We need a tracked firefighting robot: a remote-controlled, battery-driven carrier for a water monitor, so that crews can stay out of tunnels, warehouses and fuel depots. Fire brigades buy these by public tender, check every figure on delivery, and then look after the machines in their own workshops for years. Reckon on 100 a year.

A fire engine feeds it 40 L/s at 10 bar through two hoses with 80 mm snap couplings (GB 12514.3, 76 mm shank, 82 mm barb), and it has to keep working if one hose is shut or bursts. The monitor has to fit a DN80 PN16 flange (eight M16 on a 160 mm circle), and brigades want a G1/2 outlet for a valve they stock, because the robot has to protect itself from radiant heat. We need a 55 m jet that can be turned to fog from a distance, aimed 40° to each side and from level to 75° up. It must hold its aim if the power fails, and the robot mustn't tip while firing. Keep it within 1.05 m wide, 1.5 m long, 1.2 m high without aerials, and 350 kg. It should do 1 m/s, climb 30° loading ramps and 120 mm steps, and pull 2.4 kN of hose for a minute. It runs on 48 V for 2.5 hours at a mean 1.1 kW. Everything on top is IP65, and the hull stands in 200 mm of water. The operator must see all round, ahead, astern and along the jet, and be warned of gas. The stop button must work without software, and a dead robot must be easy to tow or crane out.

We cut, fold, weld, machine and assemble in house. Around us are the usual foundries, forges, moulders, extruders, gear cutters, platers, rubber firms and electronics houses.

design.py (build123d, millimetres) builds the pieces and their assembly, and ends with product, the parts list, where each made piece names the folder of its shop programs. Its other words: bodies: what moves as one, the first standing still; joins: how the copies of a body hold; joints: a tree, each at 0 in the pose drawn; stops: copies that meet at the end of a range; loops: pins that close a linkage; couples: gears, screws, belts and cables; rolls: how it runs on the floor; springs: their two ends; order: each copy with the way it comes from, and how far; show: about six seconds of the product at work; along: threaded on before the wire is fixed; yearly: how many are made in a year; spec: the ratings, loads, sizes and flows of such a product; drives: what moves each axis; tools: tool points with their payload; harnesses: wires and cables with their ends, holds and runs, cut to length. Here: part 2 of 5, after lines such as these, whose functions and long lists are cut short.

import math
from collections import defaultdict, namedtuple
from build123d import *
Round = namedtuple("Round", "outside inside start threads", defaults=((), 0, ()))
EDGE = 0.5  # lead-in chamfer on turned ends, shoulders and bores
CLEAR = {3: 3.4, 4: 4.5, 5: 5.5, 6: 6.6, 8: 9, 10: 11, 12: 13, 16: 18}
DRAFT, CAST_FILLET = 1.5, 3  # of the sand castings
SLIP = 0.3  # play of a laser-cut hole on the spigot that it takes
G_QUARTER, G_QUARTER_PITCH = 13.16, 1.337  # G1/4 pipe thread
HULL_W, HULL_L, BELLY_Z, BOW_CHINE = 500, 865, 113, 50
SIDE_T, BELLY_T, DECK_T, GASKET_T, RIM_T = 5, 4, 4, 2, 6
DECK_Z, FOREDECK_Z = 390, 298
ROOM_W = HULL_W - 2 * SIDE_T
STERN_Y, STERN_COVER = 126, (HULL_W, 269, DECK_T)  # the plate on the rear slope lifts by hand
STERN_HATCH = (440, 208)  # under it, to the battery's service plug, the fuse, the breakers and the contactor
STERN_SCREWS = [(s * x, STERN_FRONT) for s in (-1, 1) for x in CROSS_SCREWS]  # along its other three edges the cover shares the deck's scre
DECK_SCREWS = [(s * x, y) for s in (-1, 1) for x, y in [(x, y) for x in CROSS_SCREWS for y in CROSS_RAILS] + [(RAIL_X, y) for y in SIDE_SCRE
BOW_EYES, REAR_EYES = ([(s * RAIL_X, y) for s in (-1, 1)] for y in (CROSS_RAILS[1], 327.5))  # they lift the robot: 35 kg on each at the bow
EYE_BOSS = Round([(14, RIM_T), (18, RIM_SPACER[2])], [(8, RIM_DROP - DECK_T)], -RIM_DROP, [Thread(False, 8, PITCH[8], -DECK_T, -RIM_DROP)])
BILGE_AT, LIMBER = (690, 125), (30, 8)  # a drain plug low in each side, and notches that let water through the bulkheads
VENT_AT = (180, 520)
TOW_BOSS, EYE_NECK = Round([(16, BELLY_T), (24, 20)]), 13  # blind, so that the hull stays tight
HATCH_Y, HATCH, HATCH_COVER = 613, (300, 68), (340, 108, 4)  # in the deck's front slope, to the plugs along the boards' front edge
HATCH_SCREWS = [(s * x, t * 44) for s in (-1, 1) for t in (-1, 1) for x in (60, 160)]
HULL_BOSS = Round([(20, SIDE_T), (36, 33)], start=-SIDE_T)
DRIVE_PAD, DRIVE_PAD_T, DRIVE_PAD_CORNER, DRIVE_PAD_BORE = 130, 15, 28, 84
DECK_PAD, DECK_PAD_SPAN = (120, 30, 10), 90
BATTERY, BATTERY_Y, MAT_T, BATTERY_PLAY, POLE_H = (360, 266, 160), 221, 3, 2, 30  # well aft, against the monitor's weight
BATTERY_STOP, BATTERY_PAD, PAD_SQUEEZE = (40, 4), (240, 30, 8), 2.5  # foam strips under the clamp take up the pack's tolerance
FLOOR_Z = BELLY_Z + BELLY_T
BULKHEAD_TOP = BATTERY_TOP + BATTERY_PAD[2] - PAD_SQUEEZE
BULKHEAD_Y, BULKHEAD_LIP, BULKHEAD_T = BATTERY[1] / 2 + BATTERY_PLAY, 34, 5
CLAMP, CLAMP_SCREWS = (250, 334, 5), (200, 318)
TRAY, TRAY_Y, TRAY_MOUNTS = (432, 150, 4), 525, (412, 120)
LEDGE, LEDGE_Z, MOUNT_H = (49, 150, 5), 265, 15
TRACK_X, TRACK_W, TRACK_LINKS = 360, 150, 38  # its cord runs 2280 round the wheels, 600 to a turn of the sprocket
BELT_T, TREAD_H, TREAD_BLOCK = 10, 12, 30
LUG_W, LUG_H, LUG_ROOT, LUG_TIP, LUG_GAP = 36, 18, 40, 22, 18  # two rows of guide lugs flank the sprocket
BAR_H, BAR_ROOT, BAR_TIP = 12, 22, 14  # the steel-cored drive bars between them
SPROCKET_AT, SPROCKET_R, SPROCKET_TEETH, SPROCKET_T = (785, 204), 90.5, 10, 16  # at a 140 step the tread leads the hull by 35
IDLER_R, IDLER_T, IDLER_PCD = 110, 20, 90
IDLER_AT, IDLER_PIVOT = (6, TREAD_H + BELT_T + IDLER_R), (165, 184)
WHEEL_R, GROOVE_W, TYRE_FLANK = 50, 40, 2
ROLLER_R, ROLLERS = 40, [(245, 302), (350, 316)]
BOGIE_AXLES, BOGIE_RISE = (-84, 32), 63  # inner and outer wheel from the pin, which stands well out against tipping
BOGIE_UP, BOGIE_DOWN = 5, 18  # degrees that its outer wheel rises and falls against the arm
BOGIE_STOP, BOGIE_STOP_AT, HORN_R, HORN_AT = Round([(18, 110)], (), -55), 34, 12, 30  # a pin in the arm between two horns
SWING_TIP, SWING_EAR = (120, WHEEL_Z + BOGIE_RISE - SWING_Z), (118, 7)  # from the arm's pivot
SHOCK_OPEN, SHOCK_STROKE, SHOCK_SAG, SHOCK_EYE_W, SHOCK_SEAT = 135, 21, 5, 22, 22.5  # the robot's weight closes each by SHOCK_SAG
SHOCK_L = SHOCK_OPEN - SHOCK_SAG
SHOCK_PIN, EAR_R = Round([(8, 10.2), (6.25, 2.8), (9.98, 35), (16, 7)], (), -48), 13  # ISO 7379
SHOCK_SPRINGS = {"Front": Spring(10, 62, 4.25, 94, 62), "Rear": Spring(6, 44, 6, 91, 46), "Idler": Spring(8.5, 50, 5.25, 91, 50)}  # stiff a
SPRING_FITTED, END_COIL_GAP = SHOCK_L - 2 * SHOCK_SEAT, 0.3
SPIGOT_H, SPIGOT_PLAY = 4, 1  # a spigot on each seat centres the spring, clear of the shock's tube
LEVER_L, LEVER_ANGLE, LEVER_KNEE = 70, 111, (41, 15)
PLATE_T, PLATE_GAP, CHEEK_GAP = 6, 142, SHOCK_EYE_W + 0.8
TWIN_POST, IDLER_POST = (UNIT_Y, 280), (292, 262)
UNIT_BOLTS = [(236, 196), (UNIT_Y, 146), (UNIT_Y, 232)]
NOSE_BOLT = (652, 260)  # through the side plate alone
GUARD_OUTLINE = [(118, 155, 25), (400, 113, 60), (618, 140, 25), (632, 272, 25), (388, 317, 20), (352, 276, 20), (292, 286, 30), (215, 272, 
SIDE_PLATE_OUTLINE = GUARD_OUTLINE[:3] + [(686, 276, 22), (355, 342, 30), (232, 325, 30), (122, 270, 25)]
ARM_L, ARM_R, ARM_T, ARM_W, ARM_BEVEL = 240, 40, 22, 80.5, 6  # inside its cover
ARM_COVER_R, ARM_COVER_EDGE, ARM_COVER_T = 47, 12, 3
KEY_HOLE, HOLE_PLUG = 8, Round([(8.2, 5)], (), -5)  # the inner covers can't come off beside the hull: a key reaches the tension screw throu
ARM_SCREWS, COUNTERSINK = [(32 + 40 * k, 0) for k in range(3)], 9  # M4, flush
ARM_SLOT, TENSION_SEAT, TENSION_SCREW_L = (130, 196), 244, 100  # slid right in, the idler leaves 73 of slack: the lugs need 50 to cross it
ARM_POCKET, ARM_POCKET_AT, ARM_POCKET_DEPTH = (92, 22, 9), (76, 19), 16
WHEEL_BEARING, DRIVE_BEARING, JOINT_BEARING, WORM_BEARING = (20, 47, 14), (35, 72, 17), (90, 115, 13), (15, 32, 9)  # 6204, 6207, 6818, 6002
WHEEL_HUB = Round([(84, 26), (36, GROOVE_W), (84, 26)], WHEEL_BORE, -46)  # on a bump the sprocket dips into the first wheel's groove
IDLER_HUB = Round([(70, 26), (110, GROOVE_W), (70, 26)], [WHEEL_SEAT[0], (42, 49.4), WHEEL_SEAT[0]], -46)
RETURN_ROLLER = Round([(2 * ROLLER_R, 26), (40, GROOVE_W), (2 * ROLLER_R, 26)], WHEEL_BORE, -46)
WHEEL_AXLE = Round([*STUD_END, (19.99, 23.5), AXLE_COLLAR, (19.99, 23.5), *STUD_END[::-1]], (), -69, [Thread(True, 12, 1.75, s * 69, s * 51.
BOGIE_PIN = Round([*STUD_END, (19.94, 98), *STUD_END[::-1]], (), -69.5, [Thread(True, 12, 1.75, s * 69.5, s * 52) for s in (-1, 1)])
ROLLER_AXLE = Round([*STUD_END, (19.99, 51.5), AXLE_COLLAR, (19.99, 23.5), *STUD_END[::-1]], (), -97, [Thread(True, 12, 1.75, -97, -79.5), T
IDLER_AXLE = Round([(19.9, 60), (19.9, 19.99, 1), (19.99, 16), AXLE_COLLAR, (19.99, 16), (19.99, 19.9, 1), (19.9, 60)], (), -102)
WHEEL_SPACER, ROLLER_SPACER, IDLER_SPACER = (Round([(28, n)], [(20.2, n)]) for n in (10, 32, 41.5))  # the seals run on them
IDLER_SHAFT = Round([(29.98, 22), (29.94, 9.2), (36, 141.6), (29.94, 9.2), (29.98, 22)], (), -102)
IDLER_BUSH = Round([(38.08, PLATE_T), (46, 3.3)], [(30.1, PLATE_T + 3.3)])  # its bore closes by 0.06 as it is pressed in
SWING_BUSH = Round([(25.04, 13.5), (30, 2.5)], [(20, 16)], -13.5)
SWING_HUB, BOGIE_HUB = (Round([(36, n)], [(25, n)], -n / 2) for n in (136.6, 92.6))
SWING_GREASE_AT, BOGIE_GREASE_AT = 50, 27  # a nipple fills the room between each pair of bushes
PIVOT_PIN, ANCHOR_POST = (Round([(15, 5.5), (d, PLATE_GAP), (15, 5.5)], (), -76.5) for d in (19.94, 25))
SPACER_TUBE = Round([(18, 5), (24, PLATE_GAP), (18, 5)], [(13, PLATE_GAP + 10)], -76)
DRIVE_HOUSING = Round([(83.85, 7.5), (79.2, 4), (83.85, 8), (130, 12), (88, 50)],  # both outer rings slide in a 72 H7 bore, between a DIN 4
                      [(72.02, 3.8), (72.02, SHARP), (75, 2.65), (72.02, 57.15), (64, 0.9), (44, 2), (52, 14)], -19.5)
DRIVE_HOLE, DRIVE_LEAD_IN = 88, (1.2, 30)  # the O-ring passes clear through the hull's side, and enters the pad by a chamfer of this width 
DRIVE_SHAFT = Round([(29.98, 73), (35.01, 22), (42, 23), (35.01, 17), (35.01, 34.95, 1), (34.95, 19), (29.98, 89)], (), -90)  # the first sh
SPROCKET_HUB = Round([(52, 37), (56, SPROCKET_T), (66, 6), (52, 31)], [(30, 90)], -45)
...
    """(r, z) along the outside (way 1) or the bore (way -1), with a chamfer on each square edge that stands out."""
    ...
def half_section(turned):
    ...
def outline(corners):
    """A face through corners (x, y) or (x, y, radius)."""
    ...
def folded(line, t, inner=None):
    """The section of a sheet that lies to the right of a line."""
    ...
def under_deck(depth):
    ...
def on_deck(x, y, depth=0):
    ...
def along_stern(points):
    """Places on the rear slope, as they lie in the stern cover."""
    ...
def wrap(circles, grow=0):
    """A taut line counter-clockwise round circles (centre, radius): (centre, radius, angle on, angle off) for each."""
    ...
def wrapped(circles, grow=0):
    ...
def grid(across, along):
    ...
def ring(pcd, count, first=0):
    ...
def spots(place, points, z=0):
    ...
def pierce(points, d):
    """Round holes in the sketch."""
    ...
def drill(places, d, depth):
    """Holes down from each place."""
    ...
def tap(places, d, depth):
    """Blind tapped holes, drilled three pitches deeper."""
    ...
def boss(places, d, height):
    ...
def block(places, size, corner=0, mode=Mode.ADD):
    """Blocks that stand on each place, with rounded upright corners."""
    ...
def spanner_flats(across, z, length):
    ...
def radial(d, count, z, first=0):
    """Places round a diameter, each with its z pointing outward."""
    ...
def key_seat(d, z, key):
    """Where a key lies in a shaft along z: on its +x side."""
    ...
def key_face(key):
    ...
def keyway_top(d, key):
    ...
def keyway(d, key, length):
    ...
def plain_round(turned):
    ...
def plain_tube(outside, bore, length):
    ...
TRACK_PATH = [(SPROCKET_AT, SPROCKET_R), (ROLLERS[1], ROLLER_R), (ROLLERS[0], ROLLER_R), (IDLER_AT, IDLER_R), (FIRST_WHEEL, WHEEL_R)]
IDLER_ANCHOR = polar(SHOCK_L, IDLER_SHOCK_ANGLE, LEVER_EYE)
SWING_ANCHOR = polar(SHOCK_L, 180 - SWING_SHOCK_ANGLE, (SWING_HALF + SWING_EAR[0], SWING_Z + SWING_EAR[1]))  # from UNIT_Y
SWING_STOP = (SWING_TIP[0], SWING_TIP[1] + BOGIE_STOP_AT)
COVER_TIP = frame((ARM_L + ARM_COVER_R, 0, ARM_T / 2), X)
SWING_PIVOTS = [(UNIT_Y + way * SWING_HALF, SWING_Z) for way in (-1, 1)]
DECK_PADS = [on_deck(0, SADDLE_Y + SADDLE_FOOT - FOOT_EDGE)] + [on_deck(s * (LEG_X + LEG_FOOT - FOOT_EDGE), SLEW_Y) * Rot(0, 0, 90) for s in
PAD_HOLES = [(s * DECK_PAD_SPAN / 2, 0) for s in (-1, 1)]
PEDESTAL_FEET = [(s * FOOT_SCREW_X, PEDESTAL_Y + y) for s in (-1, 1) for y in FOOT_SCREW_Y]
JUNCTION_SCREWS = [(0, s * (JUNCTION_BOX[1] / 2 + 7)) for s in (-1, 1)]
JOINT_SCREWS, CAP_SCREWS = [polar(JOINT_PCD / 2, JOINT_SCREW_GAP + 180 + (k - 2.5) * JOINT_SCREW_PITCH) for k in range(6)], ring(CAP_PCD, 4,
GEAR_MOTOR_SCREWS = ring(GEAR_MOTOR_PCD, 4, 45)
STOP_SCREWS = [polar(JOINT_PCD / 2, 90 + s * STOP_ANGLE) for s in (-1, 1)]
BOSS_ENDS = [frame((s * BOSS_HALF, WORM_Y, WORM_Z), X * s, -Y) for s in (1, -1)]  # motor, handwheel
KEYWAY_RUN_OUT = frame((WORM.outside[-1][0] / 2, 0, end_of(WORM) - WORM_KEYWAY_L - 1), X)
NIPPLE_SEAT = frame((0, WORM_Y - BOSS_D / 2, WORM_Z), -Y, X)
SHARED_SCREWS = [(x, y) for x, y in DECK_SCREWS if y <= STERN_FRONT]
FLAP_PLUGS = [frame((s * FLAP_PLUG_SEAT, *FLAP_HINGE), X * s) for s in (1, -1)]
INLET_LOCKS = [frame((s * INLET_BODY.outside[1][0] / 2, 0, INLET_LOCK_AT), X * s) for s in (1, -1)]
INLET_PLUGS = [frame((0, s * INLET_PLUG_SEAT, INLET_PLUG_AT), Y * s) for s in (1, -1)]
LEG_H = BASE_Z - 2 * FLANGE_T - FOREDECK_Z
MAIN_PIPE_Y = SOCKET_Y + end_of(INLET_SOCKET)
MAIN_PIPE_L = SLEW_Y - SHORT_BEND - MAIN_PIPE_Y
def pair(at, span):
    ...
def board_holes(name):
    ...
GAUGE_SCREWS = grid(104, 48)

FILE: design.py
def make_deck():
    with BuildPart() as deck:
        extrude(Plane.YZ * outline(under_deck(0) + under_deck(DECK_T)[::-1]), HULL_W / 2, both=True)
        drill([on_deck(*at) for at in DECK_SCREWS], CLEAR[6], DECK_T)
        drill([on_deck(*at) for at in BOW_EYES + REAR_EYES], CLEAR[8], DECK_T)
        drill([at for pad in DECK_PADS for at in spots(pad, PAD_HOLES)], CLEAR[8], DECK_T)
        drill([on_deck(*at) for at in PEDESTAL_FEET + STERN_SCREWS] + spots(on_deck(0, HATCH_Y), HATCH_SCREWS), 4, DECK_T)
        drill([at for whip in WHIPS for at in spots(on_deck(*whip), ring(WHIP_PCD, 4, 45))] + spots(on_deck(*JUNCTION_BOX_AT), JUNCTION_SCREWS), 4, DECK_T)
        drill([on_deck(*at) for at in (*WHIPS, *LAMPS, BOW_CAMERA_AT, *DECK_SOCKETS.values())], 16 + SLIP, DECK_T)
        drill([on_deck(*PEDESTAL_SOCKET_AT)], 22 + SLIP, DECK_T)
        drill([on_deck(*VENT_AT)], 30 + SLIP, DECK_T)
        block([on_deck(0, STERN_Y, DECK_T)], (*STERN_HATCH, DECK_T), 15, CUT)
        block([on_deck(0, HATCH_Y, DECK_T)], (*HATCH, DECK_T), 15, CUT)
    return deck.part


def stern_plate(t):
    with BuildPart() as plate:
        with BuildSketch():
            RectangleRounded(*STERN_COVER[:2], 3)
            pierce(along_stern(SHARED_SCREWS), CLEAR[6])
            pierce(along_stern(STERN_SCREWS), CLEAR[4])
        extrude(amount=t)
    return plate.part


def make_stern_cover():
    t, (gauge, socket, *controls) = STERN_COVER[2], along_stern([GAUGE_AT, PRESSURE_SOCKET_AT, ISOLATOR_AT, STOP_AT])
    with BuildPart() as cover:
        add(stern_plate(t))
        drill(spots(Pos(), controls, t), 22 + SLIP, t)  # 22 mm control holes
        drill([(*socket, t)], 16 + SLIP, t)
        drill(spots(Pos(*gauge), GAUGE_SCREWS, t), 3, t)
        block([Pos(*gauge)], (*GAUGE_CUT, t), 1, CUT)
    return cover.part


def make_stern_gasket():
    with BuildPart() as gasket:
        add(stern_plate(GASKET_T))
        block([Pos()], (*STERN_HATCH, GASKET_T), 15, CUT)
    return gasket.part


def hatch_plate(t, opening=None):
    with BuildPart() as plate:
        with BuildSketch():
            RectangleRounded(*HATCH_COVER[:2], 10)
            pierce(HATCH_SCREWS, CLEAR[4])
            if opening:
                RectangleRounded(*opening, 15, mode=CUT)
        extrude(amount=t)
    return plate.part


def make_hatch_cover():
    return hatch_plate(HATCH_COVER[2])


def make_hatch_gasket():
    return hatch_plate(GASKET_T, HATCH)


def make_tow_boss():
    with BuildPart() as piece:
        revolve(half_section(TOW_BOSS), Axis.Z)
        tap([FLIP], 8, EYE_NECK + 2)
    return piece.part


def make_deck_pad():
    with BuildPart() as pad:
        block([Pos()], DECK_PAD, 5)
        drill(spots(Pos(), PAD_HOLES, DECK_PAD[2]), 8, DECK_PAD[2])
    return pad.part


def make_bulkhead():
    height = BULKHEAD_TOP - FLOOR_Z
    with BuildPart() as bulkhead:
        extrude(Plane.YZ * folded([(0, 0), (0, height), (BULKHEAD_LIP, height)], BULKHEAD_T), CLAMP[0] / 2, both=True)
        block([(0, BULKHEAD_T / 2, 0)], (ROOM_W, BULKHEAD_T, 50))  # the looms pass over these low wings
        block([frame((s * 70, 0, 85), Y, X) for s in (-1, 1)], (84, 100, BULKHEAD_T), 12, CUT)
        block([frame((s * (BATTERY[0] / 2 + BATTERY_PLAY), 0, 0), Y, X) for s in (-1, 1)], (LIMBER[0], 2 * LIMBER[1], BULKHEAD_T), 5, CUT)
        drill([(x, y - BULKHEAD_Y, height) for x, y in grid(*CLAMP_SCREWS) if y > 0], 5, BULKHEAD_T)
    return bulkhead.part


def drive_pad_blank():
    with BuildPart() as pad:
        with BuildSketch():
            RectangleRounded(DRIVE_PAD, DRIVE_PAD, DRIVE_PAD_CORNER)
            pierce([(0, 0)], DRIVE_PAD_BORE)
            pierce(ring(DRIVE_PCD, 6) + grid(GEARBOX_SCREWS, GEARBOX_SCREWS), 8)
        extrude(amount=DRIVE_PAD_T)
    return pad.part


def make_drive_pad():
    width, angle = DRIVE_LEAD_IN
    with BuildPart() as pad:
        add(drive_pad_blank())
        Cone(DRIVE_PAD_BORE / 2 + width, DRIVE_PAD_BORE / 2, width / math.tan(math.radians(angle)), align=ON, mode=CUT)
    return pad.part


def make_hull_boss():
    with BuildPart() as piece:
        revolve(half_section(HULL_BOSS), Axis.Z)
        tap([(0, 0, end_of(HULL_BOSS))], 12, 25)
    return piece.part


def make_tray_ledge():
    with BuildPart() as ledge:
        Box(*LEDGE, align=(Align.MAX, Align.CENTER, Align.MAX))
        drill(pair(((TRAY_MOUNTS[0] - ROOM_W) / 2, 0), TRAY_MOUNTS[1]), 4, LEDGE[2])
    return ledge.part


def make_tray():
    with BuildPart() as tray:
        with BuildSketch():
            RectangleRounded(*TRAY[:2], 6)
            pierce(grid(*TRAY_MOUNTS), CLEAR[4])
            pierce([(x, y - TRAY_Y) for x, y in pair(VIDEO_AT, VIDEO_SCREWS)], 4)
            pierce([(at[0] + x, at[1] - TRAY_Y + y) for name, (at, _) in BOARDS.items() for x, y in board_holes(name)], 3)
        extrude(amount=-TRAY[2])
    return tray.part


def make_battery_clamp():
    with BuildPart() as clamp:
        with BuildSketch():
            RectangleRounded(*CLAMP[:2], 8)
            pierce(grid(*CLAMP_SCREWS), CLEAR[5] + SLIP)
            pierce([(x, y - BATTERY_Y) for places, span in CLAMP_UNITS.values() for at in places for x, y in pair(at, span)], 4)
        extrude(amount=CLAMP[2])
    return clamp.part


def make_battery_mat():
    with BuildPart() as mat:
        block([Pos()], (*BATTERY[:2], MAT_T), 8)
    return mat.part


def make_battery_pad():
    with BuildPart() as pad:
        block([Pos()], BATTERY_PAD, 4)
    return pad.part


def make_battery_stop():
    with BuildPart() as stop:
        block([(0, BATTERY_STOP[0] / 2, 0)], (2 * BULKHEAD_Y, *BATTERY_STOP))
    return stop.part


# ======== Track units


def unit_plate(corners, *holes):
    with BuildPart() as plate:
        with BuildSketch():
            add(outline(corners))
            pierce([IDLER_PIVOT], 38)
            pierce(SWING_PIVOTS + [TWIN_POST, IDLER_POST], PIVOT_PIN.outside[0][0] + SLIP)
            pierce(UNIT_BOLTS, SPACER_TUBE.outside[0][0] + SLIP)
            for places, d in holes:
                pierce(places, d)
        extrude(amount=PLATE_T / 2, both=True)
    return plate.part


def make_side_plate():
    return unit_plate(SIDE_PLATE_OUTLINE, (ROLLERS, WHEEL_BEARING[0] + SLIP), ([NOSE_BOLT], CLEAR[12]))


def make_track_guard():
    return unit_plate(GUARD_OUTLINE)


def arm_plan(r):
    return wrapped([((0, 0), r), ((ARM_L, 0), r)])


def make_idler_arm():
    with BuildPart() as arm:
        with BuildSketch():
            add(arm_plan(ARM_R))
            pierce([(0, 0)], 30)
            add(wrapped([((u, 0), WHEEL_BEARING[0] / 2) for u in ARM_SLOT]), mode=CUT)
        extrude(amount=ARM_T)
        chamfer(arm.faces().sort_by(Axis.Z)[-1].outer_wire().edges(), ARM_BEVEL)
        block([Pos()], (2 * keyway_top(30, ARM_KEY), ARM_KEY[0], ARM_T), mode=CUT)  # two keyways
        block([(ARM_POCKET_AT[0], s * ARM_POCKET_AT[1], ARM_T - ARM_POCKET_DEPTH) for s in (-1, 1)], (*ARM_POCKET[:2], ARM_POCKET_DEPTH), ARM_POCKET[2], CUT)
        tap(spots(Pos(), ARM_SCREWS, ARM_T), 4, 12)
        tip = frame((ARM_L + ARM_R, 0, ARM_T / 2), X)
        drill([tip], 15, ARM_L + ARM_R - TENSION_SEAT)  # for the tension screw
        drill([tip], CLEAR[8], ARM_L + ARM_R - ARM_SLOT[1])
        drill([frame((-ARM_R, 0, ARM_T / 2), -X)], 8, ARM_R)  # for the set screw
    return arm.part


def arm_crown(r, height, edge):
    """The outside of an arm's cover, or the room in it."""
    with BuildPart() as crown:
        extrude(arm_plan(r), height, Z)
        draft(crown.faces().filter_by(Plane.XY, reverse=True), Plane.XY, DRAFT)
        fillet(crown.edges().group_by(Axis.Z)[-1], edge)
    return crown.part


def arm_cover_room():
    return arm_crown(ARM_COVER_R - ARM_COVER_T, ARM_T, ARM_COVER_EDGE - ARM_COVER_T)


def arm_cover_casting():
    with BuildPart() as casting:
        add(arm_crown(ARM_COVER_R, ARM_T + ARM_COVER_T, ARM_COVER_EDGE))
        add(arm_cover_room(), mode=CUT)
    return casting.part


def make_arm_cover():
    with BuildPart() as cover:
        add(arm_cover_casting())
        with Locations(*spots(Pos(), ARM_SCREWS, ARM_T + ARM_COVER_T)):
            CounterSinkHole(CLEAR[4] / 2, COUNTERSINK / 2, counter_sink_angle=90)
    return cover.part


def make_inner_arm_cover():
    with BuildPart() as cover:
        add(make_arm_cover())
        drill([COVER_TIP], KEY_HOLE, ARM_COVER_R - ARM_R)
    return cover.part


def make_idler_shaft():
    with BuildPart() as shaft:
        revolve(half_section(IDLER_SHAFT), Axis.Z)
        for s in (-1, 1):
            for turn in (0, 180):
                extrude(Rot(0, 0, turn) * key_seat(30, s * (ARM_W + ARM_KEY_AT), ARM_KEY) * key_face(ARM_KEY), ARM_KEY[1], mode=CUT)
    return shaft.part


def make_idler_axle():
    with BuildPart() as axle:
        revolve(half_section(IDLER_AXLE), Axis.Z)
        drill([frame((10, 0, s * (ARM_W + ARM_T / 2)), X) for s in (-1, 1)], 8, 20)  # tapped for the tension screws
    return axle.part


def make_idler_hub():
    with BuildPart() as hub:
        revolve(half_section(IDLER_HUB), Axis.Z)
        drill(spots(Pos(), ring(IDLER_PCD, 4, 45), GROOVE_W / 2), CLEAR[8], GROOVE_W)
    return hub.part


def make_idler_disc():
    with BuildPart() as disc:
        with BuildSketch():
            Circle(IDLER_R)
            pierce([(0, 0)], IDLER_HUB.outside[0][0] + SLIP)
            pierce(ring(IDLER_PCD, 4, 45), CLEAR[8])
            pierce(ring(154, 8, 22.5), 40)  # lightening
        extrude(amount=IDLER_T)
    return disc.part


def link_plate(eyes, *webs):
    """A plate of webs between eyes (centre, outer radius, hole); each web lists its eyes counter-clockwise."""
    with BuildPart() as plate:
        with BuildSketch():
            for web in webs:
                add(wrapped([eyes[k][:2] for k in web]))
            for centre, _, hole in filter(all, eyes):
                pierce([centre], hole + SLIP)
        extrude(amount=PLATE_T / 2, both=True)
    return plate.part


def make_lever_cheek():
    return link_plate([((0, 0), 26, 36), ((LEVER_L, 0), EAR_R, 10), (LEVER_KNEE, 13, None)], (0, 2), (1, 2))


def make_swing_cheek():
    return link_plate([((0, 0), 24, 36), (SWING_TIP, 24, 36), (SWING_EAR, EAR_R, 10), (SWING_STOP, 17, BOGIE_STOP.outside[0][0])], (0, 1), (1, 2))


def grease_port(turned, z):
    return frame((turned.outside[0][0] / 2, 0, z), X, Y)


def greased_hub(turned, z):
    with BuildPart() as hub:
        revolve(half_section(turned), Axis.Z)
        drill([grease_port(turned, z)], 6, 10)
    return hub.part


def make_swing_hub():
    return greased_hub(SWING_HUB, SWING_GREASE_AT)


def make_bogie_hub():
    return greased_hub(BOGIE_HUB, BOGIE_GREASE_AT)


def make_bogie_plate():
    aside = math.degrees(math.asin((HORN_R + BOGIE_STOP.outside[0][0] / 2) / BOGIE_STOP_AT))
    horns = [(polar(HORN_AT, angle), HORN_R, None) for angle in (90 - BOGIE_UP - aside, 90 + BOGIE_DOWN + aside)]
    axles = [((u, -BOGIE_RISE), 18, 12) for u in BOGIE_AXLES]
    return link_plate([((0, 0), 20, 12), *axles, ((0, 0), HORN_R, None), *horns], (0, 1, 2), (3, 4), (3, 5))


def make_bogie_stop():
    return plain_round(BOGIE_STOP)


def make_twin_lug():
    eyes = [((s * SWING_ANCHOR[0], SWING_ANCHOR[1] - TWIN_POST[1]), EAR_R, 10) for s in (-1, 1)]
    return link_plate([((0, 0), 19, 25), *eyes], (0, 1), (0, 2))


def make_idler_lug():
    return link_plate([((0, 0), 19, 25), ((IDLER_ANCHOR[0] - IDLER_POST[0], IDLER_ANCHOR[1] - IDLER_POST[1]), EAR_R, 10)], (0, 1))


def make_pivot_pin():
    with BuildPart() as pin:
        revolve(half_section(PIVOT_PIN), Axis.Z)
        tap([frame((0, 0, s * end_of(PIVOT_PIN)), Z * s) for s in (-1, 1)], 8, 18)
    return pin.part


def make_anchor_post():
    with BuildPart() as post:
        revolve(half_section(ANCHOR_POST), Axis.Z)
        tap([(0, 0, end_of(ANCHOR_POST))], 8, 18)
    return post.part


def make_tyre():
    rim, width = WHEEL_HUB.outside[0][0] / 2, WHEEL_HUB.outside[0][1]
    with BuildPart() as tyre:
        revolve(Plane.XZ * outline([(rim, EDGE), (WHEEL_R, TYRE_FLANK), (WHEEL_R, width - TYRE_FLANK), (rim, width - EDGE)]), Axis.Z)
    return tyre.part


# ======== Track drives


def make_drive_housing():
    with BuildPart() as housing:
        revolve(half_section(DRIVE_HOUSING), Axis.Z)
        drill(spots(Pos(), ring(DRIVE_PCD, 6), 12), CLEAR[8], 12)
    return housing.part


def make_drive_shaft():
    with BuildPart() as shaft:
        revolve(half_section(DRIVE_SHAFT), Axis.Z)
        tap([(0, 0, end_of(DRIVE_SHAFT))], 12, 28)
        for z in DRIVE_KEYS_AT:
            extrude(key_seat(30, z, DRIVE_KEY) * key_face(DRIVE_KEY), DRIVE_KEY[1], mode=CUT)
    return shaft.part


def make_sprocket_hub():
    with BuildPart() as hub:
        revolve(half_section(SPROCKET_HUB), Axis.Z)
        keyway(30, DRIVE_KEY, end_of(SPROCKET_HUB))
    return hub.part


def make_sprocket():
    root = SPROCKET_R - BAR_H - SLIP
    with BuildPart() as sprocket:
        with BuildSketch():
            Circle(SPROCKET_R)
            with PolarLocations(0, SPROCKET_TEETH):
                add(outline([(root, -BAR_TIP / 2 - 3, 4), (SPROCKET_R + 2, -BAR_ROOT / 2 - 5), (SPROCKET_R + 2, BAR_ROOT / 2 + 5), (root, BAR_TIP / 2 + 3, 4)]), mode=CUT)
            pierce([(0, 0)], SPROCKET_HUB.outside[1][0] + SLIP)
            pierce(ring(106, SPROCKET_TEETH // 2, 18), 28)  # mud holes
        extrude(amount=SPROCKET_T / 2, both=True)
    return sprocket.part


# ======== Pipework

BRANCHES = [frame((0, 0, 0), (*polar(1, s * SPLAY - 90), 0), (*polar(1, s * SPLAY), 0)) for s in (-1, 1)]  # y is up in both
STEM = frame((0, 0, 0), Y, X)


def junction_stem(wall=0, past=0):
    """The stem with its rounded end, or with `wall` its waterway."""
    r = PIPE_D / 2 - wall
    with BuildPart() as stem:
        revolve(Plane.ZY * outline([(0, -r), (r, -r, r - 4), (r, STEM_L + past), (0, STEM_L + past)]), Axis.Y)
    return stem.part


def junction_body():
    with BuildPart() as body:
        add(junction_stem(0, -WELD_BEVEL))
        boss(BRANCHES[1:], BRANCH_D, BRANCH_L - WELD_BEVEL)
        fillet(body.edges(Select.NEW), BRANCH_BLEND)
        split(bisect_by=Plane.YZ)
        mirror(about=Plane.YZ)
        for ends, d, length in (([STEM], PIPE_D, STEM_L), (BRANCHES, BRANCH_D, BRANCH_L)):
            with Locations(*(at * Pos(0, 0, length) for at in ends)):
                Cone(d / 2, d / 2 - CAST_WALL + 1.2, WELD_BEVEL, align=UNDER)
        with Locations((0, 0, -SENSOR_DROP)):
            Cone(SENSOR_BOSS / 2, SENSOR_BOSS / 2 + 2, 20, align=ON)
        fillet(body.edges(Select.NEW), BOSS_BLEND)
    return body.part


def make_y_junction():
    with BuildPart() as junction:
        add(junction_body())
        add(junction_stem(CAST_WALL), mode=CUT)
        drill([at * Pos(0, 0, BRANCH_L) for at in BRANCHES], BRANCH_D - 2 * CAST_WALL, BRANCH_L)
        drill([frame((0, 0, -SENSOR_DROP), -Z)], 12, 20)
    return junction.part


def lock_slot():
    """Half the distance between the centres of the slot's ends, which limit the swivel."""
    return LOCK_FLOOR * math.tan(math.radians(SWIVEL)) + 1


def make_inlet_plug():
    with BuildPart() as plug:
        revolve(half_section(INLET_PLUG), Axis.Z)
        for angle in LOCK_ANGLES:
            extrude(Rot(0, 0, angle) * frame((LOCK_FLOOR, 0, LOCK_AT), X, Y) * wrapped([((s * lock_slot(), 0), LOCK_SLOT_W / 2) for s in (-1, 1)]), 10, mode=CUT)
    return plug.part


def make_inlet_socket():
    with BuildPart() as socket:
        revolve(half_section(INLET_SOCKET), Axis.Z)
        drill([Rot(0, 0, angle) * frame((62, 0, LOCK_AT), X) for angle in LOCK_ANGLES], 16, 20)
    return socket.part

def make_lock_pin():
    with BuildPart() as pin:
        revolve(half_section(LOCK_PIN), Axis.Z)
        spanner_flats(*LOCK_PIN_FLATS)
    return pin.part


def make_flap_seat():
    with BuildPart() as seat:
        revolve(half_section(FLAP_SEAT), Axis.Z)
        spanner_flats(*FLAP_SEAT_FLATS)
    return seat.part


def make_hose_coupling():
    with BuildPart() as coupling:
        revolve(half_section(HOSE_COUPLING), Axis.Z)
        drill(radial(SHANK_D, 2, COUPLING_HOLE_AT), *COUPLING_HOLE)
    return coupling.part


def make_inlet_body():
    with BuildPart() as body:
        revolve(half_section(INLET_BODY), Axis.Z)
        drill([at * FLIP for at in FLAP_PLUGS], CLEAR[5], 10)
        tap(FLAP_PLUGS, 5, FLAP_PLUG_TAP)
        drill(FLAP_PLUGS, FLAP_KNUCKLE.inside[0][0], FLAP_PLUG_SEAT)
        drill(INLET_LOCKS, 5, 15)
        drill([at * FLIP for at in INLET_PLUGS], PLUG_FACE_D, 2)
        drill(INLET_PLUGS, G_QUARTER, 10)
    return body.part


def make_check_flap():
    with BuildPart() as flap:
        with BuildSketch():
            Circle(FLAP_D / 2)
            with Locations((0, FLAP_HINGE[0] - 4)):
                RectangleRounded(20, 12, 2)
        extrude(amount=-FLAP_T)
    return flap.part


def make_flap_facing():
    with BuildPart() as facing:
        Cylinder(FLAP_D / 2, FACING_T, align=UNDER)
    return facing.part


def make_nozzle_gasket():
    return plain_tube(89.5, 76, GASKET_T)


def make_main_pipe():
    with BuildPart() as pipe:
        add(plain_tube(PIPE_D, PIPE_D - 2 * PIPE_WALL, MAIN_PIPE_L))
        drill([frame((-PIPE_D / 2, 0, DRAIN_Y - MAIN_PIPE_Y), -X)], 18, 10)
    return pipe.part


def angle_foot(height, top_width, length, t):
    """An upright on y = 0 whose foot points to +y; it narrows to `top_width`."""
    half = DECK_PAD[0] / 2
    with BuildPart() as foot:
        extrude(Plane.YZ * folded([(0, height), (0, 0), (length, 0)][::-1], t), half, both=True)
        if top_width < 2 * half:
            for s in (-1, 1):
                extrude(Plane.XZ * outline([(s * half, 50), (s * half, height), (s * top_width / 2, height)]), length, both=True, mode=CUT)
        drill(spots(Pos(0, length - FOOT_EDGE), PAD_HOLES, t), 10, t)
    return foot.part


def make_pipe_saddle():
    with BuildPart() as saddle:
        add(angle_foot(PIPE_Z - DECK_Z - 10, DECK_PAD[0], SADDLE_FOOT, SADDLE_T))
        drill([frame((0, 0, PIPE_Z - DECK_Z), -Y)], PIPE_D + 0.1, SADDLE_T)
    return saddle.part


def make_monitor_leg():
    return angle_foot(LEG_H, LEG_TOP, LEG_FOOT, LEG_T)


def make_leg_web():
    half, deep = WEB_NOTCH[0] / 2, WEB_NOTCH[1]
    with BuildPart() as web:
        with BuildSketch():
            add(outline([(-LEG_X, WEB_GAP), (LEG_X, WEB_GAP), (LEG_X, LEG_H), (half, LEG_H), (half, LEG_H - deep, 40), (-half, LEG_H - deep, 40), (-half, LEG_H), (-LEG_X, LEG_H)]))
        extrude(amount=WEB_T / 2, both=True)
    return web.part


# ======== Monitor


def loop_plane():
    chord = LOOP_END + X * LOOP_RETURN - Z * LOOP_RISE
    return Plane(Z * LOOP_RISE, x_dir=chord, z_dir=Vector(0, *polar(1, 90 + LOOP_LEAN)).cross(chord))


def loop_path():
    """The loop's centre line in its own plane: five bends that run into each other, with a stub for the weld at each end."""
    plane = loop_plane()
    stations = [Vector(), Z * LOOP_STUB, Z * LOOP_RISE, *(plane.intersect(Axis((x, 0, z), Y)) for x, z in LOOP_CORNERS), LOOP_END + X * LOOP_RETURN, LOOP_END]
    foot, at, *corners = map(plane.to_local_coords, stations)
    with BuildLine() as path:
        Line(foot, at)
        for corner, after in zip(corners, corners[1:]):
            start, at = at, corner + (after - corner).normalized() * (corner - at).length
            TangentArc(start, at, tangent=corner - start)
        Line(at, corners[-1])
    return path.wire()


LOOP_PATH = loop_path()
LOOP_CROWN = frame(LOOP_PATH @ MAST_AT, LOOP_PATH % 0, -(LOOP_PATH % 1))
LUG_TOPS = [frame(LOOP_PATH @ u + Z * (PIPE_D / 2 + LOOP_LUG[1]), Z, LOOP_PATH % u) for u in LOOP_LUGS]
LUG_HOLES = [top * frame((0, LOOP_LUG[0] / 2 + 1, -TIE_HOLE), Y) for top in LUG_TOPS]


def loop_body(d):
    with BuildPart() as body:
        with BuildSketch(Plane(LOOP_PATH @ 0, x_dir=(LOOP_PATH % 0).cross(Z), z_dir=LOOP_PATH % 0)):
            Circle(d / 2)
        sweep(path=LOOP_PATH)
    return body.part


def loop_outside():
    d, height = LOOP_LUG
    with BuildPart() as outside:
        add(loop_body(PIPE_D))
        with Locations(*LUG_TOPS):
            Cone(d / 2 + 1, d / 2, height + LOOP_WALL - 1, align=UNDER)
        fillet(outside.edges(Select.NEW), BOSS_BLEND)
    return outside.part


def make_loop_pipe():
    with BuildPart() as pipe:
        add(loop_outside())
        add(loop_body(PIPE_D - 2 * LOOP_WALL), mode=CUT)
        drill([LOOP_CROWN * Pos(0, 0, PIPE_D / 2 + 1)], 24, 12)
        drill(LUG_HOLES, TIE_HOLE, LOOP_LUG[0] + 2)
    return pipe.part


def make_pipe_flange():
    with BuildPart() as flange:
        revolve(half_section(PIPE_FLANGE), Axis.Z)
        drill(spots(Pos(), ring(FLANGE_PCD, 8, 22.5), end_of(PIPE_FLANGE)), CLEAR[16], FLANGE_T)  # DN80 PN16 bolt circle
    return flange.part


def weep_hole():
    drill(radial(HOUSING_D + 1, 1, WEEP_Z, WEEP_ANGLE), WEEP_D, (HOUSING_D + 1) / 2 - WEEP_R)


def make_monitor_base():
    with BuildPart() as base:
        revolve(half_section(MONITOR_BASE), Axis.Z)
        drill(ring(FLANGE_PCD, 8, 22.5), 16, FLANGE_T)  # DN80 PN16 bolt circle, tapped
        drill(JOINT_SCREWS, CLEAR[6], FLANGE_T)
        drill([frame((x, y, -FLANGE_T), -Z) for x, y in JOINT_SCREWS], 11, 7)
        weep_hole()
    return base.part


def make_joint_flange():
    with BuildPart() as flange:
        revolve(half_section(JOINT_FLANGE), Axis.Z)
        drill(JOINT_SCREWS, CLEAR[6], FLANGE_T)
        weep_hole()
    return flange.part


def make_joint_sleeve():
    with BuildPart() as sleeve:
        revolve(half_section(JOINT_SLEEVE), Axis.Z)
        extrude(key_seat(JOINT_BEARING[0], WORM_Z, JOINT_KEY) * key_face(JOINT_KEY), JOINT_KEY[1], mode=CUT)
    return sleeve.part


def make_stop_lug():
    with BuildPart() as lug:
        with BuildSketch():
            Rectangle(HOUSING_D / 2, STOP_LUG_W, align=(Align.MIN, Align.CENTER))
            pierce([(0, 0)], PIPE_D + 0.1)
        extrude(amount=STOP_LUG_T)
    return lug.part


def housing_casting():
    """The barrel and the worm's boss as cast, with stock on their ends. The mould parts at the worm's axis."""
    slope, low, high, end = math.tan(math.radians(DRAFT)), -HOUSING_STOCK, HOUSING_H + HOUSING_STOCK, BOSS_HALF + BOSS_STOCK
    parting = Plane.XY.offset(WORM_Z)
    with BuildPart() as worm_boss:
        with Locations(frame((0, WORM_Y, WORM_Z), X, -Y)):
            Cylinder(BOSS_D / 2, HOUSING_D)
        for s in (-1, 1):
            split(bisect_by=Plane((s * end, 0, WORM_Z), z_dir=(s, 0, -slope)), keep=Keep.BOTTOM)
    with BuildPart() as casting:
        revolve(Plane.YZ * outline([(0, low), *((HOUSING_D / 2 + slope * z, z) for z in (low, high)), (0, high)]), Axis.Z)
        add(worm_boss.part)
        fillet(casting.edges(Select.NEW), CAST_FILLET)
        split(bisect_by=parting, keep=Keep.BOTTOM)
        mirror(about=parting)
        split(bisect_by=Plane.XY.offset(high), keep=Keep.BOTTOM)
    return casting.part


def make_gear_housing():
    with BuildPart() as housing:
        add(housing_casting())
        Cylinder(HOUSING_D, HOUSING_H, align=ON, mode=Mode.INTERSECT)
        drill([end * FLIP for end in BOSS_ENDS], BOSS_FACE_D, 2 * BOSS_STOCK)
        seat = Round([(JOINT_SEAT, HOUSING_H - HOUSING_LIP - JOINT_BEARING[2]), (THRUST_SEAT, JOINT_BEARING[2]), (LIP_RELIEF, 1), (LIP_BORE, HOUSING_LIP - 1)])
        revolve(Plane.XZ * outline([(0, 0), *contour(seat.outside, 0, -1), (0, HOUSING_H)]), Axis.Z, mode=CUT)
        drill(BOSS_ENDS[:1], WORM_SEAT, 2 * BOSS_HALF)
        tap([at for end in BOSS_ENDS for at in spots(end, CAP_SCREWS)], 4, 9)
        tap([frame((x, y, 0), -Z) for x, y in JOINT_SCREWS] + spots(Pos(), STOP_SCREWS, HOUSING_H), 6, HOUSING_TAP_L)
        drill([NIPPLE_SEAT], 6, BOSS_D / 2)
        weep_hole()
    return housing.part


def make_worm():
    root, tip, slope = WORM_D / 2 - 1.25 * MODULE, WORM_D / 2 + MODULE + 0.5, math.tan(math.radians(20))
    half = lambda r: LEAD / 4 + (r - WORM_D / 2) * slope
    gap = Plane.XZ * outline([(root, -half(root)), (tip, -half(tip)), (tip, half(tip)), (root, half(root))])
    turn = Solid.sweep(gap, Wire([Edge.make_helix(LEAD, LEAD, WORM_D / 2)]), is_frenet=True)
    with BuildPart() as worm:
        revolve(Rot(0, 0, 90) * half_section(WORM), Axis.Z)
        for k in range(-5, 4):
            add(Pos(0, 0, (k + 0.5) * LEAD) * turn, mode=CUT)
        drill([(0, 0, end_of(WORM))], *WORM_BORE)  # takes the motor's shaft
        with Locations((0, 0, end_of(WORM))):
            keyway(WORM_BORE[0], MOTOR_KEY, WORM_KEYWAY_L)
        drill([KEYWAY_RUN_OUT], 4, WORM_BEARING[0] / 2)  # the slotting tool runs out into it
        drill([frame((6, 0, -HANDWHEEL_PIN), X)], 4, 12)
    return worm.part


def tooth_gap(z):
    """The involute gap between two teeth of the worm wheel, at the height z along its helix."""
    pitch_r, pressure = MODULE * WHEEL_TEETH / 2, math.radians(20)
    involute = lambda a: math.tan(a) - a
    half = lambda r: math.degrees((LEAD / 2 + BACKLASH) / (2 * pitch_r) - involute(pressure) + involute(math.acos(pitch_r * math.cos(pressure) / r)))
    radii = (pitch_r - 1.25 * MODULE, pitch_r, pitch_r + 1.1 * MODULE)
    flanks = [[polar(r, s * half(r)) for r in radii[::-s]] for s in (-1, 1)]
    gap = Face(Wire([Edge.make_three_point_arc(*flank) for flank in flanks] + [Edge.make_line(a[2], b[0]) for a, b in (flanks, flanks[::-1])]))
    return Pos(0, 0, z) * Rot(0, 0, math.degrees(z * MODULE / WORM_D / pitch_r)) * gap


def make_worm_wheel():
    """Its teeth are hobbed across the face at the worm's lead angle, and run in with the worm."""
    with BuildPart() as gap:
        loft([tooth_gap(s * (WHEEL_FACE / 2 + 1)) for s in (-1, 1)], ruled=True)
    with BuildPart() as wheel:
        revolve(half_section(WORM_WHEEL), Axis.Z)
        with PolarLocations(0, WHEEL_TEETH, 180 / WHEEL_TEETH):
            add(gap.part, mode=CUT)
        keyway(JOINT_BEARING[0], JOINT_KEY, end_of(WORM_WHEEL))
    return wheel.part


def make_motor_adapter():
    top = end_of(MOTOR_ADAPTER)
    with BuildPart() as adapter:
        revolve(half_section(MOTOR_ADAPTER), Axis.Z)
        drill(spots(Pos(), CAP_SCREWS + GEAR_MOTOR_SCREWS, top), CLEAR[4], top + 4)
        drill([frame((x, y, MOTOR_ADAPTER.start), -Z) for x, y in GEAR_MOTOR_SCREWS], 8, 9)
    return adapter.part


def make_worm_cap():
    with BuildPart() as cap:
        revolve(half_section(WORM_CAP), Axis.Z)
        drill(spots(Pos(), CAP_SCREWS, end_of(WORM_CAP)), CLEAR[4], end_of(WORM_CAP))
    return cap.part


def make_spray_body():
    with BuildPart() as body:
        revolve(half_section(SPRAY_BODY), Axis.Z)
        drill([frame((0, 0, SPRAY_BODY.start), -Z)], SPRAY_BORE, SPRAY_JET_Z + 2 - SPRAY_BODY.start)
        drill(radial(38, SPRAY_JETS, SPRAY_JET_Z), SPRAY_JET_D, 15)
        spanner_flats(*SPRAY_BODY_FLATS)
    return body.part


def make_spray_cap():
    with BuildPart() as cap:
        revolve(half_section(SPRAY_CAP), Axis.Z)
        drill(radial(SPRAY_CAP.outside[0][0], 2, SPRAY_CAP_HOLE_AT), *SPANNER_HOLE)
    return cap.part


def make_nozzle_body():
    with BuildPart() as body:
        revolve(half_section(NOZZLE_BODY), Axis.Z)
        block([(0, s * (NOZZLE_FLAT + 5), NOZZLE_FLAT_FROM) for s in (-1, 1)], (60, 10, 70), mode=CUT)
        tap([frame((0, s * NOZZLE_FLAT, z), Y * s) for s in (-1, 1) for z in NOZZLE_SCREWS], 5, NOZZLE_TAP_L)
    return body.part


def make_spider():
    with BuildPart() as spider:
        with BuildSketch() as vanes:
            Circle(42)
            Circle(36, mode=CUT)
            Circle(11)
            with PolarLocations(22, SPIDER_VANES, 45):
                Rectangle(36, VANE_W)
            fillet([v for v in vanes.vertices() if 2 < abs(v.Y) and math.hypot(v.X, v.Y) < 40], 3)
            pierce([(0, 0)], 10 + SLIP)
        extrude(amount=SPIDER_T)
    return spider.part


def make_baffle():
    with BuildPart() as baffle:
        revolve(half_section(BAFFLE), Axis.Z)
        tap([Pos(0, 0, BAFFLE.start) * FLIP], 10, BAFFLE_TAP_L)
        drill(spots(Pos(), ring(BAFFLE_PIN_PCD, 2), end_of(BAFFLE)), *SPANNER_HOLE)
    return baffle.part


def make_baffle_stem():
    with BuildPart() as stem:
        revolve(half_section(BAFFLE_STEM), Axis.Z)
        spanner_flats(*STEM_FLATS)
    return stem.part


def make_swivel_nut():
    with BuildPart() as nut:
        revolve(half_section(SWIVEL_NUT), Axis.Z)
        drill(radial(SWIVEL_NUT.outside[0][0], 4, SPANNER_HOLE_AT, 45), *SPANNER_HOLE)
    return nut.part


def make_pattern_sleeve():
    with BuildPart() as sleeve:
        revolve(half_section(PATTERN_SLEEVE), Axis.Z)
        tap([frame((x, y, PUSH_Z), -Z) for x, y in PUSH_SCREWS], 4, 8)
    return sleeve.part


def make_shaper():
    (bore, step), (nose, _) = PATTERN_SLEEVE.outside[-2:]
    root, tip, height = FOG_TOOTH
    with BuildPart() as shaper:
        revolve(Plane.XZ * outline([(bore / 2, 0), (SHAPER_D / 2, 0), (SHAPER_D / 2 - 1, SHAPER_L, 3), (nose / 2, SHAPER_L), (nose / 2, step), (bore / 2, step)]), Axis.Z)
        with PolarLocations(SHAPER_D / 2 + 8, SHAPER_FLUTES, 15):
            Cone(12, 13, SHAPER_L, align=ON, mode=CUT)
        with Locations((0, 0, SHAPER_L)), PolarLocations(FOG_PCD / 2, FOG_TEETH):
            Cone(root / 2, tip / 2, height, align=ON)
    return shaper.part


def make_push_plate():
    with BuildPart() as plate:
        with BuildSketch():
            add(wrapped([(PUSH_SCREWS[1], 9), (PUSH_SCREWS[0], 9), ((0, -ACTUATOR_R), 9)]))
            pierce([(0, 0)], PATTERN_SLEEVE.outside[1][0] + 1)
            pierce(PUSH_SCREWS, CLEAR[4])
            pierce([(0, -ACTUATOR_R)], CLEAR[5])
        extrude(amount=-PUSH_T)
    return plate.part


def make_camera_bracket():
    line = [(NOZZLE_FLAT, NOZZLE_FLAT_FROM + 2), (NOZZLE_FLAT, 108), (AIM_R - BRACKET_T, 148), (AIM_R - BRACKET_T, AIM_SCREWS[1] + 10)]
    with BuildPart() as bracket:
        extrude(Plane.YZ * folded(line, BRACKET_T), BRACKET_W / 2, both=True)
        drill([frame((0, NOZZLE_FLAT, z), -Y) for z in NOZZLE_SCREWS], CLEAR[5], BRACKET_T)
        drill([frame((0, AIM_R, z), Y) for z in AIM_SCREWS], CLEAR[4], BRACKET_T)
    return bracket.part


# ======== Upper works


def pedestal_side(holes):
    """Its outer face lies on x = 0; holes are ((y, z), diameter)."""
    half, height, lip = PEDESTAL_L / 2, PEDESTAL_H - PEDESTAL_TOP_T, PEDESTAL_LIP
    with BuildPart() as side:
        extrude(Pos(0, 0, 12) * folded([(-lip, half), (0, half), (0, -half), (-lip, -half)], PEDESTAL_T), height - 12)
        extrude(Plane.XZ * folded([(lip - 3, 0), (-PEDESTAL_T, 0), (-PEDESTAL_T, 20)], PEDESTAL_T), half - 12, both=True)
        drill([frame((x - PEDESTAL_W / 2, s * half, z), Y * s) for x, z in PANEL_SCREWS if x > 0 for s in (-1, 1)], 4, PEDESTAL_T)
        drill([(FOOT_SCREW_X - PEDESTAL_W / 2, y, PEDESTAL_T) for y in FOOT_SCREW_Y], 5, PEDESTAL_T)
        for at, d in holes:
            drill([frame((0, *at), X)], d, PEDESTAL_T)
    return side.part


def make_pedestal_left():
    return pedestal_side([((0, DETECTOR_Z), 24)] + [((s * DETECTOR_SCREWS / 2, DETECTOR_Z), 4) for s in (-1, 1)])


def make_pedestal_right():
    return pedestal_side([(PROBE_AT, 16 + SLIP), (ALARM_GROMMET_AT, 20)] + [(at, 4) for at in BOX_SCREWS])


def make_pedestal_top():
    with BuildPart() as top:
        with BuildSketch():
            RectangleRounded(PEDESTAL_W, PEDESTAL_L, 2.5 * PEDESTAL_T)
            pierce([(0, 0)], 40)
            pierce(ring(PTZ_PCD, 4, 45), 4)
        extrude(amount=-PEDESTAL_TOP_T)
    return top.part


def panel(arch, holes):
    half = PEDESTAL_W / 2 - 3
    with BuildPart() as sheet:
        with BuildSketch():
            add(outline([(-half, 1, 2), (half, 1, 2), (half, PEDESTAL_H, 3), (-half, PEDESTAL_H, 3)]))
            add(wrapped([((0, 0), arch), ((0, PIPE_Z - DECK_Z), arch)]), mode=CUT)
            pierce(PANEL_SCREWS, 5)
            for at, d in holes:
                pierce([at], d + SLIP)
        extrude(amount=PANEL_T)
    return sheet.part


def make_rear_panel():
    return panel(REAR_ARCH, [(REAR_CAMERA_AT, 16), (BEACON_AT, 22)])


def make_front_panel():
    return panel(FRONT_ARCH, [])


def make_sensor_box():
    deep, long, high = SENSOR_BOX
    top = SENSOR_BOX_TOP
    with BuildPart() as box:
        extrude(Pos(0, 0, top - high) * folded([(0, long / 2), (deep, long / 2), (deep, -long / 2), (0, -long / 2)], PANEL_T, PANEL_T), high - 5)
        extrude(Plane.XZ * folded([(0, top), (deep, top), (deep, top - 10)], PANEL_T, PANEL_T), long / 2 - 5, both=True)
        drill([(ALARM_X, 0, top)], 16 + SLIP, PANEL_T)
        drill([frame((deep, *at), X) for at in BOX_SCREWS], CLEAR[4], PANEL_T)
        block([frame((deep - PANEL_T, 0, z), X, Y) for z in range(50, 110, 12)], (70, 5, PANEL_T), 2, CUT)  # air slots
    return box.part


def circuit_board(name):
    with BuildPart() as board:
        with BuildSketch():
            Rectangle(*BOARDS[name][1])
            pierce(board_holes(name), 3.2)
        extrude(amount=BOARD_T)
    return board.part


def make_controller_board():
    return circuit_board("Controller board")


def make_monitor_board():
    return circuit_board("Monitor board")


# ======== Plain turned pieces


def make_wheel_hub():
    return plain_round(WHEEL_HUB)


def make_return_roller():
    return plain_round(RETURN_ROLLER)


def make_wheel_axle():
    return plain_round(WHEEL_AXLE)


def make_bogie_pin():
    return plain_round(BOGIE_PIN)


def make_roller_axle():
    return plain_round(ROLLER_AXLE)


def make_wheel_spacer():
    return plain_round(WHEEL_SPACER)


def make_roller_spacer():
    return plain_round(ROLLER_SPACER)


def make_idler_spacer():
    return plain_round(IDLER_SPACER)


def make_idler_bush():
    return plain_round(IDLER_BUSH)


def make_spacer_tube():
    return plain_round(SPACER_TUBE)


def make_end_washer():
    return plain_round(END_WASHER)


def make_eye_boss():
    return plain_round(EYE_BOSS)


def make_inlet_spud():
    return plain_round(INLET_SPUD)


def make_release_ring():
    return plain_round(RELEASE_RING)


def make_drain_socket():
    return plain_round(DRAIN_SOCKET)


def make_flap_knuckle():
    return plain_round(FLAP_KNUCKLE)


def make_spray_nipple():
    return plain_round(SPRAY_NIPPLE)


def make_nozzle_spud():
    return plain_round(NOZZLE_SPUD)


# ======== Bought units


def track_links():
    """Where each of the track's pitches lies on the belt's inner face, with y pointing out; the first is at the sprocket's nose."""
    arcs = wrap(TRACK_PATH, BELT_T / 2)
    runs = [(c, r, on, math.radians(off - on) * r, math.dist(polar(r, off, c), polar(after[1], after[2], after[0]))) for (c, r, on, off), after in zip(arcs, arcs[1:] + arcs[:1])]
    length, places = sum(run[3] + run[4] for run in runs), []
    for k in range(TRACK_LINKS):
        s = (math.radians(-runs[0][2] % 360) * runs[0][1] + k * length / TRACK_LINKS) % length
        for centre, r, on, bent, straight in runs:
            if 0 <= s < bent + straight:
                angle = on + math.degrees(min(s, bent) / r)
                places.append(Pos(*polar(r - BELT_T / 2, angle, centre)) * Rot(0, 0, angle - 90) * Pos(-max(s - bent, 0), 0))
            s -= bent + straight
    return places


def make_track():
    half, pad, top = TRACK_W / 2, TREAD_BLOCK / 2, BELT_T + TREAD_H
    quarter = [(pad, pad - 3), (5, pad + 3), (5, 30), (9, 48), (9, half - 1)]
    flank = [(x, -w) for x, w in quarter[::-1]] + quarter
    with BuildPart() as tread:
        extrude(Plane.XZ.offset(-top) * outline(flank + [(-x, w) for x, w in flank[::-1]]), TREAD_H + 4)
        for s in (-1, 1):  # the bars fall away toward the edges
            extrude(Plane.YZ * outline([(top, s * 48), (top, s * half), (top - 8, s * half)]), pad, both=True, mode=CUT)
    with BuildPart() as lug:
        extrude(outline([(-LUG_ROOT / 2, 2), (-LUG_TIP / 2, -LUG_H), (LUG_TIP / 2, -LUG_H), (LUG_ROOT / 2, 2)]), LUG_W / 2, both=True)
        Box(LUG_ROOT, 2 * LUG_H, LUG_GAP, mode=CUT)
        extrude(outline([(-BAR_ROOT / 2, 2), (-BAR_TIP / 2, -BAR_H), (BAR_TIP / 2, -BAR_H), (BAR_ROOT / 2, 2)]), LUG_GAP / 2, both=True)
    with BuildPart() as track:
        with BuildSketch():
            add(wrapped(TRACK_PATH, BELT_T))
            add(wrapped(TRACK_PATH), mode=CUT)
        extrude(amount=half, both=True)
        with Locations(*track_links()):
            add([tread.part, lug.part])
        block([frame((0, -0.01, 0), -Y, X)], (2 * HULL_L, 2 * TRACK_W, TREAD_H), mode=CUT)  # the floor flattens the bars that roll onto it
    return track.part


def spring_spigot(spring):
    return spring.outside - 2 * spring.wire - SPIGOT_PLAY, SPIGOT_H

def make_shock_body(station):
    spring = SHOCK_SPRINGS[station]
    with BuildPart() as body:
        revolve(half_section(Round([(18, 12), (spring.seat, 4.5), spring_spigot(spring), (26, 62.5 - SPIGOT_H)], (), 6)), Axis.Z)
        Cylinder(11, SHOCK_EYE_W, rotation=(0, 90, 0))
        Cylinder(5.03, SHOCK_EYE_W, rotation=(0, 90, 0), mode=CUT)
        drill([(0, 0, 78)], 20, 50)
        drill([(0, 0, 85)], 10.1, 7)
    return body.part


def make_shock_rod(station):
    spring = SHOCK_SPRINGS[station]
    with BuildPart() as rod:  # piston, rod, bump rubber, spring seat and neck
        revolve(half_section(Round([(19.9, 8), (10, 7 + SHOCK_STROKE), (24, 27.5 - SHOCK_STROKE), (spring.seat, 4.5), (18, 12)], (), 70 - SHOCK_SAG)), Axis.Z)
        with Locations((0, 0, SHOCK_L - SHOCK_SEAT - SPIGOT_H)):
            add(plain_tube(spring_spigot(spring)[0], 28, SPIGOT_H))  # a ring, which leaves the bump rubber room to give
        with Locations((0, 0, SHOCK_L)):
            Cylinder(11, SHOCK_EYE_W, rotation=(0, 90, 0))
            Cylinder(5.03, SHOCK_EYE_W, rotation=(0, 90, 0), mode=CUT)
    return rod.part


def make_shock_spring(station):
    wire, outside, coils, *_ = SHOCK_SPRINGS[station]
    closed, sunk = wire + END_COIL_GAP, wire / 4  # each tip is ground down to a quarter of the wire
    opening = (SPRING_FITTED + 2 * sunk - 2 * closed) / coils - closed  # what a working coil rises more than an end coil
    turns = [k / 12 for k in range(round(12 * (coils + 2)) + 1)]
    path = Edge.make_spline([(*polar((outside - wire) / 2, 360 * t), closed * t + opening * min(max(t - 1, 0), coils) - sunk) for t in turns], parameters=turns)
    with BuildPart() as spring:
        with BuildSketch(Plane(path @ 0, z_dir=path % 0)):
            Circle(wire / 2)
        sweep(path=path, is_frenet=True)
        Cylinder(outside, SPRING_FITTED, align=ON, mode=Mode.INTERSECT)  # both ends are ground square
    return spring.part


def make_hole_plug():
    return plain_round(HOLE_PLUG)


def make_swing_bush():
    return plain_round(SWING_BUSH)


MOTOR_SEAT = frame((GEARBOX_NECK, 0, -GEARBOX_AXIS), -X, Z)  # in the gearbox's frame; the motor's shaft points along its z


def make_gearbox_case():
    with BuildPart() as case:
        revolve(half_section(Round([(116, 120), (71.95, 5)], (), -120)), Axis.Z)
        block([(0, 0, -10)], (118, 118, 10), 11)
        boss([MOTOR_SEAT], 80, 60)
        block([MOTOR_SEAT], (110, 110, 12), 9)
        drill([(0, 0, -14)], 100, 92)
        drill([(0, 0, 6)], 45.1, 118)
        drill([(0, 0, 6)], 62, 4)
        drill([MOTOR_SEAT * FLIP], 30.1, 8)
        drill([MOTOR_SEAT * Pos(0, 0, 7.9) * FLIP], 36.1, 42)
        drill([MOTOR_SEAT * FLIP], 70, 4)
        drill(grid(GEARBOX_SCREWS, GEARBOX_SCREWS), CLEAR[8], 10)
        drill(spots(MOTOR_SEAT * FLIP, grid(MOTOR_SCREWS, MOTOR_SCREWS)), 8, 12)
    return case.part


def make_gearbox_output():
    with BuildPart() as output:  # hollow shaft with its crown wheel
        revolve(half_section(Round([(45, 6), (52, 52), (60, 96, 6), (96, 12), (52, 21.8), (45, 16.1)], [(30, 113.9)], -111.9)), Axis.Z)
        keyway(30, DRIVE_KEY, 112)
    return output.part


def make_gearbox_input():
    with BuildPart() as pinion:
        revolve(half_section(Round([(30, 3), (36, 34), (27, 16, 17)], (), 5)), Axis.Z)
        drill([frame((0, 0, 5), -Z)], 19, 31)
        keyway(19, JOINT_KEY, 35)
    return pinion.part


def make_drive_motor():
    with BuildPart() as motor:
        block([(0, 0, -MOTOR_L)], (110, 110, MOTOR_L), 9)
        block(spots(Pos(), grid(110, 110), -MOTOR_L), (36, 36, MOTOR_L - 12), 8, CUT)  # room for the screws
        boss([Pos()], 69.95, 3)
        drill(grid(MOTOR_SCREWS, MOTOR_SCREWS), CLEAR[8], 12)
        drill([(0, 0, -20)], 58, 110)
        Hole(9.55)
    return motor.part
